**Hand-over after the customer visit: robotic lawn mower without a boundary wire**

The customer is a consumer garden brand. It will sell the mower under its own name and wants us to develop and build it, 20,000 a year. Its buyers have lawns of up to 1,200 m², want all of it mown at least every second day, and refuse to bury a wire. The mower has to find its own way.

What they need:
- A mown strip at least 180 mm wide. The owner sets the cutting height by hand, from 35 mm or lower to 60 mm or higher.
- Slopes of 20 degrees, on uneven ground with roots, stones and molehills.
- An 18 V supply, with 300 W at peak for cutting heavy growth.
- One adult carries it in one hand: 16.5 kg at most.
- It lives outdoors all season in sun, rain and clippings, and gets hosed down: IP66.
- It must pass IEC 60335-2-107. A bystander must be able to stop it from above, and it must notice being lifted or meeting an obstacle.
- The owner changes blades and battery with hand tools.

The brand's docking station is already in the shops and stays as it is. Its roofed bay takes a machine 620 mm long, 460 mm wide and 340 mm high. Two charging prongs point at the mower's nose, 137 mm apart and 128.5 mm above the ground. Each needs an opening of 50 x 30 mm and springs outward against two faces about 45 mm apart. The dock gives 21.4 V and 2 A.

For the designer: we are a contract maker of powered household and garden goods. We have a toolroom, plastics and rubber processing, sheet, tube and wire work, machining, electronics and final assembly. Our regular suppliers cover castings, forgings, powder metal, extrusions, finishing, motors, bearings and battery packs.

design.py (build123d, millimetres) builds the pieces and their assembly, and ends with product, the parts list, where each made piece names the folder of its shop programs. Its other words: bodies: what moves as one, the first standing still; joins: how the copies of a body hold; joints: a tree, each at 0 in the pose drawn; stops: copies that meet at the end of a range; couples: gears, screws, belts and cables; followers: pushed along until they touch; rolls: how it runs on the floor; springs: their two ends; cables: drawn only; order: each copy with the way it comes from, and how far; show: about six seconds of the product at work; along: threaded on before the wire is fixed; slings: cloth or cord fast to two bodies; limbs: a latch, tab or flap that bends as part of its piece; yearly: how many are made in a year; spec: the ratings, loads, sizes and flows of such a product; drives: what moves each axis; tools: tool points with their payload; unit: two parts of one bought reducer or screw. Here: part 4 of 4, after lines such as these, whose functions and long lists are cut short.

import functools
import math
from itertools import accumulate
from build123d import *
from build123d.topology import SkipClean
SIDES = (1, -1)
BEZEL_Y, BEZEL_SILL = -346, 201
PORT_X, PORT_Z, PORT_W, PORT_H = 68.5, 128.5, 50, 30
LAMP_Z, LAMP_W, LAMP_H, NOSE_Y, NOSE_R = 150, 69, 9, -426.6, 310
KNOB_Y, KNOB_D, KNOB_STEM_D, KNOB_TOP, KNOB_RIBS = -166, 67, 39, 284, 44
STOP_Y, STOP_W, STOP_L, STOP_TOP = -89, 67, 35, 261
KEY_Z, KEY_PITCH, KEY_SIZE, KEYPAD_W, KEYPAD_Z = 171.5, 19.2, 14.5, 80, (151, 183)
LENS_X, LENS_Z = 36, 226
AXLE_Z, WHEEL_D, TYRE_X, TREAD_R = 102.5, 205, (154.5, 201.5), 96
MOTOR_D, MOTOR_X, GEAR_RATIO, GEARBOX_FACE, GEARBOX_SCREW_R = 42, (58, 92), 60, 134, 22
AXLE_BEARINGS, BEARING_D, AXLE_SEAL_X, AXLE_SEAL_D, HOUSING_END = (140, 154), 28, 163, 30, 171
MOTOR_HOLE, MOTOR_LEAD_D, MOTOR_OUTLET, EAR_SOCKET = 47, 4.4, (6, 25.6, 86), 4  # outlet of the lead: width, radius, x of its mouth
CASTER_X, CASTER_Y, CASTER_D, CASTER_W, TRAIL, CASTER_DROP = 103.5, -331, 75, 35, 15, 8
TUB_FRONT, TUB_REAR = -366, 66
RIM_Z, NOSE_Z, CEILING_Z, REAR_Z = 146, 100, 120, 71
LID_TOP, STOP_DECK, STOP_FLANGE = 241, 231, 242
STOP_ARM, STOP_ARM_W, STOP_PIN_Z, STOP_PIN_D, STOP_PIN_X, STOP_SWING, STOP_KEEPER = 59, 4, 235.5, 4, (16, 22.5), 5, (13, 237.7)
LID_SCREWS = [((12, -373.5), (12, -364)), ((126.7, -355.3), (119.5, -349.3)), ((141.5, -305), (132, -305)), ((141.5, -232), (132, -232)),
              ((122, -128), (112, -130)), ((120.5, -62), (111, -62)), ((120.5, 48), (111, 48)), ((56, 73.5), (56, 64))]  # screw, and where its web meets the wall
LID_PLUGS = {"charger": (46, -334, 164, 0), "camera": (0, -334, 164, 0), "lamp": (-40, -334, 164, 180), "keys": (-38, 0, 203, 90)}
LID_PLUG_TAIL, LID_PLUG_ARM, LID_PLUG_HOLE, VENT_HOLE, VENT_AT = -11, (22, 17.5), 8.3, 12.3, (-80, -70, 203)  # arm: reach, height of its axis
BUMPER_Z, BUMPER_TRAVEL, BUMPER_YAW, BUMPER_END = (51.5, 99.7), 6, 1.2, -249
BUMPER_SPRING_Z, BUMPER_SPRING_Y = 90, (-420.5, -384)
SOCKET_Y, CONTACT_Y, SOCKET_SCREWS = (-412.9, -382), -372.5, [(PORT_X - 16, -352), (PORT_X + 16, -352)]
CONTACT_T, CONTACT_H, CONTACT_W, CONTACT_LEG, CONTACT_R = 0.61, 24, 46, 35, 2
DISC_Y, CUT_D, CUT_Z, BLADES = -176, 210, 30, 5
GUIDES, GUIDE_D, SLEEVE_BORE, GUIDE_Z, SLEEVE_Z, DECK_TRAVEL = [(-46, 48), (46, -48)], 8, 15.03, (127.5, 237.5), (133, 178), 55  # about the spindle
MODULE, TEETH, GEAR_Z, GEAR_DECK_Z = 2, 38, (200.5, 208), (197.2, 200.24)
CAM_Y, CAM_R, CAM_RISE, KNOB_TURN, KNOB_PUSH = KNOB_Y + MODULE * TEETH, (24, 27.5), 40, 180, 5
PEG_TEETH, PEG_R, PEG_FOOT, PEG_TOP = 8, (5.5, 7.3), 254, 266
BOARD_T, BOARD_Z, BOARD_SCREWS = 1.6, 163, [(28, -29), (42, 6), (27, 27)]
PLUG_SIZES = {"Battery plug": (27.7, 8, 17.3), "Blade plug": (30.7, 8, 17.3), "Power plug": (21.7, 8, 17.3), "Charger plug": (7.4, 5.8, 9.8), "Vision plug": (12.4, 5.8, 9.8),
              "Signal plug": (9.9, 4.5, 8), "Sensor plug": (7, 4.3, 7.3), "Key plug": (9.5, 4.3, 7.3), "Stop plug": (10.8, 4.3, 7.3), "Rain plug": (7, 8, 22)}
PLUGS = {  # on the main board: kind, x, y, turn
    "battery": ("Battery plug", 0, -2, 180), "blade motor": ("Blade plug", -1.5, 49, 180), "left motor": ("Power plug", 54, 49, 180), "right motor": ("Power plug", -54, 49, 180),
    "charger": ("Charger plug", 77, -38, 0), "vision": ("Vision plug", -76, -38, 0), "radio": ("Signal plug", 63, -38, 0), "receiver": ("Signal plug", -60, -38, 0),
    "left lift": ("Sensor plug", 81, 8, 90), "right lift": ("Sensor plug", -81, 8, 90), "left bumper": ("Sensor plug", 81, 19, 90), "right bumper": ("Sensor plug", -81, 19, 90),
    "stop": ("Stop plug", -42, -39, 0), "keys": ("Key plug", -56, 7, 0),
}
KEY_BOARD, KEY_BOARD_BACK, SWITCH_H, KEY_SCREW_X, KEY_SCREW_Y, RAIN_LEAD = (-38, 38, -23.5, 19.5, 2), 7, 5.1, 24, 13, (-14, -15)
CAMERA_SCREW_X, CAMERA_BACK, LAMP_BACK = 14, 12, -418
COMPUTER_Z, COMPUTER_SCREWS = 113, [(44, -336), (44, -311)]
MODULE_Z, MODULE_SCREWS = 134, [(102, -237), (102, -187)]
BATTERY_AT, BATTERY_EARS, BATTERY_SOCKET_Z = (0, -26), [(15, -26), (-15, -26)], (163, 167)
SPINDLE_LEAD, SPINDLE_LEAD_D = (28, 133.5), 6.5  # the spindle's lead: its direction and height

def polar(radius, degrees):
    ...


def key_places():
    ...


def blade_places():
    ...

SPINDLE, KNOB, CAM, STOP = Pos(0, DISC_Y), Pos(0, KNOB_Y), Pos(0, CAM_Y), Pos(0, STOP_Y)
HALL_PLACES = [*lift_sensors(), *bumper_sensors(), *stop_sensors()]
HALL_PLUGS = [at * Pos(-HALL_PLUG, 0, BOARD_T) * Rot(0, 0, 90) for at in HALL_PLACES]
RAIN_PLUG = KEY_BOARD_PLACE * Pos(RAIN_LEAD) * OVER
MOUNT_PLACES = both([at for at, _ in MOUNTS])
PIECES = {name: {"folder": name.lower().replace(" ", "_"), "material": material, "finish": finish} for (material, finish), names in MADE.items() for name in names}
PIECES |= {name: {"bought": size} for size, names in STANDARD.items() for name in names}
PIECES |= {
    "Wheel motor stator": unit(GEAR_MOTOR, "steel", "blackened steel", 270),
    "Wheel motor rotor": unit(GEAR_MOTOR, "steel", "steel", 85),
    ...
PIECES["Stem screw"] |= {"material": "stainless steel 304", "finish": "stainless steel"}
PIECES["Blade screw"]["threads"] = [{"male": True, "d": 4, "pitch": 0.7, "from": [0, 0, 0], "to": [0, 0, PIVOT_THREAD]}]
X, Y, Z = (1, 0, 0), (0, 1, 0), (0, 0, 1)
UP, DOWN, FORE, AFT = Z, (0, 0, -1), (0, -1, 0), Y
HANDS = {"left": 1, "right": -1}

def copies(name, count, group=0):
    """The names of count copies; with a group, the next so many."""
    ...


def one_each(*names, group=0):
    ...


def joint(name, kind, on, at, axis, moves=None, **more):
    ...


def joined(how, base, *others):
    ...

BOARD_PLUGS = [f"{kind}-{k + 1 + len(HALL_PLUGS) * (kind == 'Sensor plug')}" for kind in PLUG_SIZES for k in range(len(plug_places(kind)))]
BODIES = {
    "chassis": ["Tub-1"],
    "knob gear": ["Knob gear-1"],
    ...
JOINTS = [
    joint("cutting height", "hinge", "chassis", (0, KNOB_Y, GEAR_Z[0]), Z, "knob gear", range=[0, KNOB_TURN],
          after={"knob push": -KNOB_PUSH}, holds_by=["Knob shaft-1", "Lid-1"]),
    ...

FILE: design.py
JOINS = [
    *joined("glue", "Shell-1", *one_each("Handle grip", "Top panel", "Camera bezel", "Lamp lens", "Keypad", "Rain sensor"), *copies("Signal lens", 3)),
    *joined("glue", "Camera bezel-1", *copies("Camera window", 2)),
    *joined("glue", "Lamp lens-1", "Lamp-1"),
    *joined("snap", "Knob-1", "Knob cap-1"),
    *joined("press", "Lid-1", "Knob seal-1"),
    *joined("snap", "Lid-1", "Vent-1"),
    *joined("glue", "Tub-1", *copies("Thrust disc", 2)),
    *joined("glue", "Stop key-1", *copies("Stop magnet", 2)),
    *joined("glue", "Motor cup-1", *copies("Guide bushing", 2)),
    *([f"Bumper buffer-{k}", f"Bumper mount-{k}", "press"] for k in range(1, len(MOUNT_PLACES) + 1)),
    *joined("glue", "Bumper-1", *copies("Bumper magnet", 2)),
    *joined("press", "Motor cup-1", "Spindle seal-1"),
    *joined("tie", "Motor cup-1", "Bellows tie-1"),
    *joined("press", "Disc-1", *copies("Blade insert", BLADES)),  # sunk in hot, so that the plastic fills their knurls
    *joined("solder", "Main board-1", *BOARD_PLUGS),
    *([plug, board, "solder"] for plug, board in zip(copies("Sensor plug", len(HALL_PLACES)), copies("Hall board", len(HALL_PLACES)))),
    *joined("solder", "Key board-1", "Rain plug-1"),
    *joined("glue", "Hatch-1", "Battery pad-1", "Hatch gasket-1"),
    *joined("glue", "Heat sink-1", "Sink gasket-1"),
]
for k, place in enumerate(blade_places()):
    BODIES[f"blade {k + 1}"] = [f"Blade-{k + 1}"]
    JOINTS.append(joint(f"blade {k + 1}", "hinge", "disc", tuple((SPINDLE * place * Pos(0, 0, CUT_Z)).position), Z, holds_by="load"))
for k, (hand, side) in enumerate(HANDS.items()):
    BODIES |= {
        f"{hand} wheel": one_each("Axle", "Circlip", "Bearing spacer", "Gearbox carrier", "Wheel hub", "Rim", "Wheel liner", "Tyre", "Wheel washer", "Wheel screw", "Wheel cover", "Hub cap", group=k)
        + copies("Axle bearing inner", 2, k) + copies("Cover screw", 4, k),
        f"{hand} rotor": one_each("Wheel motor rotor", group=k),
        f"{hand} caster": one_each("Caster stem", "Stem washer", "Stem magnet", "Stem screw", group=k)
        + copies("Caster bearing inner", 2, k) + copies("Push-on washer", 2, k),
        f"{hand} caster wheel": copies("Caster half", 2, k) + copies("Caster bearing outer", 2, k),
    }
    JOINTS += [
        joint(f"{hand} wheel", "hinge", "chassis", (side * AXLE_BEARINGS[1], 0, AXLE_Z), X),
        joint(f"{hand} rotor", "hinge", "chassis", (side * MOTOR_X[1], 0, AXLE_Z), X),
        joint(f"{hand} caster", "turn-slide", "chassis", (side * CASTER_X, CASTER_Y, NOSE_Z), Z,
              range={"slide": [-CASTER_DROP, 0], "turn": [-180, 180]}, holds_by="load", lifted=True),
        joint(f"{hand} caster wheel", "hinge", f"{hand} caster", (side * CASTER_X, CASTER_Y + TRAIL, CASTER_D / 2), X),
    ]
    JOINS += [
        *joined("press", f"Axle housing-{k + 1}", f"Axle seal-{k + 1}"),
        *joined("press", f"Axle-{k + 1}", *copies("Axle bearing inner", 2, k)),
        *joined("snap", f"Axle-{k + 1}", f"Circlip-{k + 1}"),
        *joined("glue", f"Axle housing-{k + 1}", f"Housing gasket-{k + 1}"),
        *joined("press", f"Rim-{k + 1}", f"Tyre-{k + 1}"),  # stretched on, over the rim's keys
        *joined("weld", f"Rim-{k + 1}", f"Wheel liner-{k + 1}"),
        *joined("snap", f"Wheel cover-{k + 1}", f"Hub cap-{k + 1}"),
        *joined("glue", f"Caster stem-{k + 1}", *copies("Caster bearing inner", 2, k)),
        *joined("clamp", f"Caster stem-{k + 1}", *copies("Push-on washer", 2, k)),
        [*copies("Caster half", 2, k), "weld"],
        *([bearing, half, "glue"] for bearing, half in zip(copies("Caster bearing outer", 2, k), copies("Caster half", 2, k))),
    ]


def lead(d, colour, *points):
    """A cable through points (x, y, z, heading), which lie on the chassis unless a body is named after them."""
    return {"d": d, "finish": f"{colour} plastic", "through": [[body[0] if body else "chassis", (x, y, z), way] for x, y, z, way, *body in points]}


def loom(colours, *points):
    """Single cores side by side along points."""
    def shifted(step):
        for *at, way in points:
            ahead = Vector(way).normalized()
            yield *(Vector(*at) + (Vector(1, 1, 1) - ahead * sum(ahead)) * step), way

    return [lead(CORE_D, colour, *shifted((k - (len(colours) - 1) / 2) * 0.75 * CORE_D)) for k, colour in enumerate(colours)]


def from_plug(name, degrees, radius):
    """Up out of a plug of the main board, and over toward a direction."""
    kind, x, y, _ = PLUGS[name]
    top, (dx, dy) = BOARD_Z + BOARD_T + PLUG_SIZES[kind][2], polar(1, degrees)
    return [(x, y, top, UP), (x + dx * radius, y + dy * radius, top + radius, (dx, dy, 0))]


def along_wall(name, side, z):
    """From a plug forward along the side wall."""
    return [*from_plug(name, -90 + side * 45, 8), (side * 100, -80, z, FORE), (side * 100, -150, z, FORE)]


def into_hall(number):
    """Over, and into the plug of a Hall board."""
    place = HALL_PLUGS[number] * Pos(0, 0, PLUG_SIZES["Sensor plug"][2])
    x, y, z = place.position
    rise = 1 if z > HALL_PLUGS[number].position.Z else -1
    return [(x, y + 5, z + 5 * rise, FORE), (x, y, z, (0, 0, -rise))]


def into_lid(name):
    """Up into a socket in the lid."""
    x, y, z, _ = LID_PLUGS[name]
    return x, y, z + LID_PLUG_TAIL, UP


def from_lid(name):
    """Out of its angled plug on top of the lid."""
    (x, y, z, turn), (reach, high) = LID_PLUGS[name], LID_PLUG_ARM
    dx, dy = polar(1, turn)
    return x + dx * reach, y + dy * reach, z + high, (dx, dy, 0)


LEFT, RIGHT = X, (-1, 0, 0)
CORE_D, SUPPLY, SENSOR, BUS = 1, ("red", "black"), ("red", "yellow", "black"), ("red", "blue", "white", "black")
LEAD_WAY, JACKET = (*polar(1, SPINDLE_LEAD[0] + 180), 0), (6, 22, 192.5)
TERMINAL = (CONTACT_Y + CONTACT_T + 1.8, PORT_Z + 11)
# Supply rails
#   18 V, 30 A fuse: battery -> its socket -> main board. It feeds only the stop relay and the two fused branches below.
#   Charging, 3 A fuse: the dock gives 21.4 V 2 A through the two contacts, a diode, a switch and a shunt. The controller reads the dock's voltage,
#     the current and the pack's thermistor, and opens the switch when the pack is full, hot or frozen.
#   18 V system rail, 2 A fuse, behind the power switch: the power key turns it on, the controller holds it, and off it draws nothing. The dock feeds it too.
#   18 V motor rail, behind the 30 A stop relay: precharged through 47 ohms, and read back, so that a welded contact shows.
#     Three brushless bridges limit their currents: the disc's to 300 W and at most 20 A, each wheel's to 4.5 A, or to 3 A while the disc draws over 17 A.
#     The disc's plug has three pins for each phase.
#   5 V, step-down on the main board: motor Hall sensors, receiver, radio. 3.3 V: controller, Hall boards, and by a 0.1 A fuse key board and rain pad.
# Motors: each has one lead to its bridge, with three phases and the Hall sensors that serve as its encoder; the disc's also has its winding's thermistor.
# Stop key: two channels, each with its own magnet, Hall switch and three cores. Either, when it opens, clears two latches: one drops the relay,
#   the other shorts the windings of all three motors. They stay cleared until the controller sets them again, after the start key.
# Lift and bumper switches go to the controller; left and right bumper switch tell the side of a blow. The camera slows the mower before it meets anything.
# The vision computer takes 18 V 0.6 A by a 1.1 A fuse and its serial link from the main board, and feeds camera and lamp with 5 V.
# The key board has a serial link of its own and a core for the power key; the tilt sensor's bus stays on the main board.
# The leads to lid and shell are cut 150 longer and folded into a clip, so each cover lifts far enough to unplug
CABLES = [
    *(lead(d, colour, *((x + dx, *rest) for x, *rest in [*from_plug("battery", -90, 12), (*BATTERY_AT, 181, DOWN), (*BATTERY_AT, BATTERY_SOCKET_Z[1], DOWN)]))
      for d, colour, dx in ((3.6, "red", 3), (3.6, "black", -3), (CORE_D, "yellow", 0))),
    # The disc's cores are loose over their first bend, and jacketed from there on
    *(lead(3, colour, *((x + dx, *rest) for x, *rest in from_plug("blade motor", -85, 10.6)), (JACKET[0] + dx / 4, *JACKET[1:], FORE))
      for colour, dx in (("blue", 7.5), ("yellow", 1.5), ("green", -4.5), ("grey", -8.5))),
    lead(SPINDLE_LEAD_D, "orange", (*JACKET, FORE), (16, -8, 192.5, (0.6, -0.8, 0)), (56, -40, 191, (0.8, -0.6, -0.1)), (88, -84, 172, (0.2, -1, -0.35)),
         *((x, DISC_Y + y, SPINDLE_LEAD[1], LEAD_WAY, "deck") for x, y in (polar(r, SPINDLE_LEAD[0]) for r in (46, 22)))),
    *(lead(1.6, colour, *along_wall("charger", 1, 183 + 2 * k), (72, -250, 163 + 2 * k, FORE), (56, -312, 141 + 2 * k, (-0.4, -1, 0)), into_lid("charger"))
      for k, colour in enumerate(SUPPLY)),
    lead(1.6, "red", from_lid("charger"), (75, -342, 178, (0, -1, -0.5)), (70, -366, 166, (0, -1, -0.7)), (PORT_X, -373, 152, DOWN), (PORT_X, *TERMINAL, DOWN)),
    lead(1.6, "black", from_lid("charger"), (76, -342, 176, (0, -1, -0.7)), (62, -356, 169, RIGHT), (-50, -356, 169, RIGHT), (-66, -367, 165, (0, -1, -0.7)),
         (-PORT_X, -373, 152, DOWN), (-PORT_X, *TERMINAL, DOWN)),
    *loom(BUS, *along_wall("radio", 1, 190), (104, -196, 160, FORE), (104, -212, MODULE_Z + BOARD_T + 4, DOWN)),
    *loom(BUS, *along_wall("receiver", -1, 190), (-108, -196, 164, FORE), (-108, -212, MODULE_Z + BOARD_T + 10, DOWN)),
    *loom(BUS, *along_wall("vision", -1, 186), (-70, -250, 165, FORE), (-58, -305, 140, FORE), (-38, -320, 132, LEFT), (-26, -320, COMPUTER_Z + 7, DOWN)),
    *loom(BUS, (0, -326, COMPUTER_Z + 7, UP), into_lid("camera")),
    *loom(BUS, from_lid("camera"), (29, -333, 189, UP), (15, -330, 200, RIGHT), (0, BEZEL_Y + CAMERA_BACK + 6, LENS_Z - 12, UP)),
    *loom(SUPPLY, (-24, -334, COMPUTER_Z + 7, UP), into_lid("lamp")),
    *loom(SUPPLY, from_lid("lamp"), (-69, -341, 179, FORE), (-56, -352, 173, LEFT), (-20, -368, 169, FORE), (0, LAMP_BACK + 3, LAMP_Z, FORE)),
    *loom(SENSOR, *from_plug("stop", 0, 6), (-16, -39, 196, UP), (0, -39, 214, LEFT), (43.5, -62, 214, FORE), *into_hall(4)),
    *loom(SENSOR, from_plug("stop", 0, 6)[0], (-43.5, -40, 206, UP), *into_hall(5)),
    *loom((*BUS, "green"), from_plug("keys", 0, 0)[0], into_lid("keys")),
    *loom((*BUS, "green"), from_lid("keys"), (-34, 48, 210, AFT), (-26, 62, 209, AFT), (-2, 76, 175, DOWN), (0, 92.9, KEY_Z - KEY_SCREW_Y, AFT)),
    *loom(("yellow", "black"), (RAIN_LEAD[0], 50, 220, DOWN), (RAIN_LEAD[0], 60, 209, AFT), (RAIN_LEAD[0], 67, 198, DOWN),
          (*(RAIN_PLUG * Pos(0, 0, PLUG_SIZES["Rain plug"][2])).position, AFT)),
]
for k, (hand, side) in enumerate(HANDS.items()):
    lead_z = AXLE_Z + (MOTOR_D / 2 + MOTOR_OUTLET[1]) / 2
    CABLES += [
        lead(MOTOR_LEAD_D, "black", *from_plug(f"{hand} motor", 90 - side * 100, 14), (side * 81, 44, 195.9, (side, -0.18, 0)), (side * 95, 41.5, 181.9, DOWN), (side * 95, 41.5, 168, DOWN),
             (side * 88.3, 29.2, 154, (-side * 0.48, -0.88, 0)), (side * 78.7, 12.3, 154, (-side * 0.48, -0.88, 0)), (side * 72, 0, 140, DOWN), (side * MOTOR_OUTLET[2], 0, lead_z, (side, 0, 0))),
        *loom(SENSOR, *along_wall(f"{hand} lift", side, 180), (side * 94, -250, 165, FORE), *into_hall(k)),
        *loom(SENSOR, *along_wall(f"{hand} bumper", side, 177), (side * 114, -222, 162, FORE), *into_hall(2 + k)),
    ]


def put(way, travel, *names):
    return {"put": list(names), "from": way, "travel": travel}


def build(name, first, *steps):
    """A group that is built aside, on its first piece."""
    return {"group": name, "steps": [{"put": [first]}, *steps]}


def bearing(name, number):
    return f"{name} bearing outer-{number}", f"{name} bearing inner-{number}"


def drive_steps(k, out, inward):
    n = k + 1
    return [
        # Each bearing is pressed by its inner ring and slides into the housing; the seal goes on last, over the collar's lead-in
        build(f"axle {n}", f"Axle-{n}", put(inward, 40, *bearing("Axle", 2 * k + 2)), put(inward, 35, f"Bearing spacer-{n}")),
        build(f"drive {n}", f"Axle housing-{n}", put(out, 55, f"@axle {n}"), put(inward, 40, *bearing("Axle", 2 * k + 1)), put(inward, 30, f"Circlip-{n}"),
              put(out, 32, f"Axle seal-{n}"), put(inward, 30, *one_each("Gearbox ring", "Gearbox carrier", "Wheel motor stator", "Wheel motor rotor", group=k)),
              put(out, 40, *copies("Gearbox washer", 4, k)), put(out, 50, *copies("Gearbox screw", 4, k)), put(inward, 65, f"Housing gasket-{n}")),
        put(out, 85, f"@drive {n}"), put(out, 35, *copies("Housing screw", 4, k)),
    ]


def caster_steps(k):
    n, halves = k + 1, copies("Caster half", 2, k)
    return [
        build(f"caster wheel {n}", halves[0], put(LEFT, 10, halves[1]), put(RIGHT, 12, *bearing("Caster", 2 * k + 1)), put(LEFT, 12, *bearing("Caster", 2 * k + 2))),
        build(f"caster {n}", f"Caster stem-{n}", put(UP, 40, f"Caster bush-{n}"), put(UP, 8, f"Stem washer-{n}"),
              put(UP, 8, f"Stem magnet-{n}"), put(UP, 16, f"Stem screw-{n}")),
        put(DOWN, 45, f"Thrust disc-{n}"), put(DOWN, 45, f"@caster {n}"), put(DOWN, 25, *copies("Bush screw", 2, k)),
        put(LEFT, 45, f"Push-on washer-{2 * k + 1}"), put(LEFT, 42, f"@caster wheel {n}"), put(LEFT, 8, f"Push-on washer-{2 * k + 2}"),
    ]


def wheel_steps(k, out, inward):
    n = k + 1
    return [
        build(f"wheel {n}", f"Rim-{n}", put(inward, 10, f"Wheel liner-{n}"), put(out, 50, f"Tyre-{n}")),
        put(out, 22, f"Wheel hub-{n}"), put(out, 45, f"@wheel {n}"),
        put(out, 15, f"Wheel washer-{n}"), put(out, 28, f"Wheel screw-{n}"),
        put(out, 15, f"Wheel cover-{n}"), put(out, 30, *copies("Cover screw", 4, k)), put(out, 15, f"Hub cap-{n}"),
    ]


def socket_steps(n, socket):
    return [build(f"socket {n}", socket, put(AFT, 65, f"Charging contact-{n}"), put(AFT, 30, f"Ring terminal-{n}"), put(AFT, 30, f"Contact screw-{n}")),
            put(FORE, 40, f"@socket {n}")]


ORDER = [
    {"put": ["Tub-1"]},
    *drive_steps(0, LEFT, RIGHT), *drive_steps(1, RIGHT, LEFT),
    build("sink", "Heat sink-1", put(UP, 10, "Sink gasket-1")), put(DOWN, 20, "@sink"), put(DOWN, 25, *copies("Sink screw", 4)),
    put(UP, 60, "Vision computer-1"), put(UP, 50, *copies("Computer screw", 4)),
    *(build(f"sensor {n}", f"Hall board-{n}", put(UP if n < 5 else DOWN, 10, f"Sensor plug-{n}")) for n in range(1, len(HALL_PLACES) + 1)),
    *(put(UP, 45, f"@sensor {n}") for n in range(1, 5)), put(UP, 45, "Radio module-1", "Satellite receiver-1"), put(UP, 45, *copies("Hall screw", 4), *copies("Module screw", 4)),
    put(UP, 20, "Battery socket-1"), put(UP, 20, *copies("Battery socket screw", 2)),
    build("spindle", "Motor cup-1", put(UP, 120, "Spindle seal-1"), put(UP, 50, *copies("Guide bushing", 2)),
          put(UP, 145, "Blade motor stator-1", "Blade motor rotor-1"),
          put(DOWN, 25, *copies("Motor washer", 4)), put(DOWN, 30, *copies("Motor screw", 4))),
    build("lift", "Lift frame-1", put(UP, 30, "Cam-1"), put(UP, 30, *copies("Guide rod", 2)), put(UP, 195, "@spindle"),
          put(UP, 25, "Gear deck-1"), put(UP, 25, *copies("Gear deck screw", 6)), put(UP, 20, "Cam gear-1"), put(UP, 20, "Cam screw-1"), put(UP, 25, "Knob gear-1"),
          put(DOWN, 85, "Bellows-1"), {"put": ["Bellows tie-1"], "in_place": "tied"}),
    put(UP, 115, "@lift"), put(DOWN, 25, *copies("Frame screw", 6)),
    build("board", "Main board-1", put(UP, 10, *BOARD_PLUGS)),
    put(UP, 30, "@board"), put(UP, 30, *copies("Board screw", 2 * len(BOARD_SCREWS))),
    put(UP, 30, "Knob spring-1"), put(UP, 50, "Knob shaft-1"), put(UP, 125, "Main seal-1"),
    build("lid", "Lid-1", put(UP, 15, "Vent-1", *copies("Lid plug", len(LID_PLUGS))), put(DOWN, 60, *copies("Plug nut", len(LID_PLUGS))),
          put(DOWN, 90, "@sensor 5"), put(DOWN, 90, "@sensor 6"), put(DOWN, 100, "Hall screw-5", "Hall screw-6")),
    put(UP, 130, "@lid"), put(UP, 25, *copies("Lid screw", 2 * len(LID_SCREWS))), put(UP, 25, "Knob seal-1"),
    put(UP, 25, "Stop spring-1"), build("stop key", "Stop key-1", put(DOWN, 10, *copies("Stop magnet", 2))), put(UP, 45, "@stop key"),
    put(UP, 10, *copies("Stop washer", 2)), put(UP, 20, *copies("Stop screw", 2)),
    *socket_steps(1, "Left socket-1"), *socket_steps(2, "Right socket-1"), put(DOWN, 25, *copies("Socket screw", 4)),
    build("camera", "Camera bezel-1", put(AFT, 20, *copies("Camera window", 2)), put(AFT, 20, "Stereo camera-1"), put(AFT, 20, *copies("Camera screw", 2))),
    build("lamp", "Lamp lens-1", put(AFT, 8, "Lamp-1")),
    build("key board", "Key board-1", put(FORE, 10, "Rain plug-1")),
    build("keypad", "Keypad-1", put(FORE, 15, "Key mat-1"), put(FORE, 15, "@key board"), put(FORE, 15, *copies("Key board screw", 2))),
    build("shell", "Shell-1", put(AFT, 60, "Handle grip-1"), put(FORE, 60, "@camera"), put(AFT, 20, "@lamp"),
          put(FORE, 10, *copies("Signal lens", 3)), put(DOWN, 180, "Rain sensor-1"),
          put(DOWN, 110, "@keypad"), put(UP, 15, "Top panel-1")),
    put(UP, 220, "@shell"), put(DOWN, 125, *copies("Shell screw", 6)),
    put(UP, 25, "Knob-1"), put(UP, 30, "Knob screw-1"), put(UP, 25, "Knob cap-1"),
    put(FORE, 30, *copies("Bumper spring", 2)), build("bumper", "Bumper-1", put(UP, 8, *copies("Bumper magnet", 2))),
    {"put": ["@bumper"], "path": [[0, -14, 0], [0, 0, -110]]},
    *(step for n, (_, y) in enumerate(MOUNT_PLACES, 1) for step in (
        put(*((FORE, 70) if y < TUB_FRONT else (AFT, 30)), f"Mount washer-{n}"), build(f"mount {n}", f"Bumper mount-{n}", put(UP, 6, f"Bumper buffer-{n}")), put(DOWN, 55, f"@mount {n}"), put(DOWN, 65, f"Mount screw-{n}"))),
    *caster_steps(0), *caster_steps(1), put(DOWN, 85, "Bumper floor-1"), put(DOWN, 55, *copies("Bumper screw", 6)),
    build("rear bar", "Rear bar floor-1", put(UP, 50, "Rear bar-1"), put(DOWN, 60, *copies("Bar screw", 2))),
    put(AFT, 45, "@rear bar"), put(DOWN, 25, *copies("Bar floor screw", 3)),
    put(DOWN, 110, "Battery-1"), build("hatch", "Hatch-1", put(UP, 10, "Hatch gasket-1"), put(UP, 10, "Battery pad-1")),
    put(DOWN, 25, "@hatch"), put(DOWN, 25, *copies("Hatch screw", 6)),
    put(DOWN, 55, "Left axle guard-1", "Right axle guard-1", "Left side guard-1", "Right side guard-1"),
    put(DOWN, 35, *copies("Axle guard screw", 8), *copies("Side guard screw", 6)),
    *wheel_steps(0, LEFT, RIGHT), *wheel_steps(1, RIGHT, LEFT),
    put(DOWN, 25, "Disc hub-1"), put(DOWN, 20, "Hub screw-1"), put(FORE, 15, "Hub set screw-1"), put(DOWN, 35, "Guard bowl-1"), put(DOWN, 50, *copies("Bowl screw", 4)),
    build("disc", "Disc-1", put(DOWN, 10, *copies("Blade insert", BLADES)), put(DOWN, 10, *copies("Blade", BLADES)), put(DOWN, 12, *copies("Blade screw", BLADES))),
    put(DOWN, 25, "@disc"), put(DOWN, 35, *copies("Disc screw", 3)),
]

product = {
    "name": "Wire-free robot lawn mower",
    "yearly": 20000,
    "pieces": PIECES,
    "bodies": BODIES,
    "joins": JOINS,
    "joints": JOINTS,
    "couples": [
        {"follows": "cam", "drive": "cutting height", "ratio": -1, "between": ["Cam gear-1", "Knob gear-1"]},
        *({"follows": f"{hand} rotor", "drive": f"{hand} wheel", "ratio": GEAR_RATIO, "between": one_each("Wheel motor rotor", "Gearbox carrier", group=k), "unit": True}
          for k, hand in enumerate(HANDS)),
    ],
    "followers": [{"joint": "lift", "between": ["Motor cup-1", "Cam-1"], "toward": -1}],
    "stops": [
        *({"joint": "cutting height", "at": at, "between": ["Cam-1", "Lift frame-1"]} for at in (0, KNOB_TURN)),
        {"joint": "lift", "at": 0, "between": ["Motor cup-1", "Lift frame-1"]},
        {"joint": "lift", "at": DECK_TRAVEL, "between": ["Motor cup-1", "Lid-1"]},
        {"joint": "knob push", "at": 0, "between": ["Knob shaft-1", "Lid-1"]},
        {"joint": "knob push", "at": -KNOB_PUSH, "between": ["Knob-1", "Lid-1"]},
        {"joint": "stop key", "at": STOP_SWING, "between": ["Stop key-1", "Lid-1"]},
        {"joint": "stop key", "at": 0, "between": ["Stop key-1", "Shell-1"]},
        *({"joint": "bumper.slide", "at": at, "between": ["Bumper-1", "Bumper buffer-1"]} for at in (0, BUMPER_TRAVEL)),
    ],
    "springs": [
        {"copy": "Knob spring-1", "from": ["knob gear", (0, KNOB_Y, GEAR_Z[0] + 3)], "to": ["knob", (0, KNOB_Y, PEG_FOOT - 3)]},
        {"copy": "Stop spring-1", "from": ["chassis", (0, STOP_Y, STOP_DECK)], "to": ["stop key", (0, STOP_Y, STOP_TOP - 2.5)]},
        *({"copy": f"Bumper spring-{k + 1}", "from": ["bumper", (side * PORT_X, BUMPER_SPRING_Y[0], BUMPER_SPRING_Z)],
           "to": ["chassis", (side * PORT_X, BUMPER_SPRING_Y[1], BUMPER_SPRING_Z)]}
          for k, side in enumerate(SIDES)),
    ],
    "limbs": [{"name": f"key {k}", "of": "Key mat-1", "box": [(x - KEY_SIZE / 2, -KEY_SIZE / 2, -2), (x + KEY_SIZE / 2, KEY_SIZE / 2, 4)],
               "at": (x, KEY_SIZE / 2, 0), "axis": X, "range": [0, 3]}
              for k, (x, _) in enumerate(key_places(), 1)],
    "slings": [["Bellows-1", "chassis", "deck"]],
    "rolls": {"along": FORE, "wheels": [wheel for k, hand in enumerate(HANDS)
                                        for wheel in ([f"{hand} wheel", f"Tyre-{k + 1}"], [f"{hand} caster wheel", *copies("Caster half", 2, k)])]},
    "drives": [
        *({"joint": f"{hand} wheel", "by": one_each("Wheel motor stator", "Wheel motor rotor", group=k), "rated": 4.5, "peak": 7, "speed": 390}
          for k, hand in enumerate(HANDS)),
        {"joint": "disc", "by": one_each("Blade motor stator", "Blade motor rotor"), "rated": 0.5, "peak": 1, "speed": 16800},
    ],
    "tools": [{"on": "Disc-1", "at": (0, DISC_Y, CUT_Z), "payload_kg": 0}],
    "cables": CABLES,
    "order": ORDER,
    "show": [
        {"move": {"knob push": -KNOB_PUSH}, "seconds": 0.3},
        {"move": {"cutting height": 135}, "seconds": 1},
        {"move": {"knob push": 0}, "seconds": 0.3},
        {"move": {"roll": 500, "disc": 2160}, "seconds": 2.4, "steady": True},
        {"move": {"bumper.slide": BUMPER_TRAVEL}, "seconds": 0.2},
        {"move": {"bumper.slide": 0, "left caster.turn": 180, "right caster.turn": 180, "roll": 250, "disc": 3240}, "seconds": 1.4},
        {"move": {"stop key": STOP_SWING}, "seconds": 0.4},
    ],
    "spec": {"grams": 14900, "volts": 18, "watts": 300, "ip": 66},
}
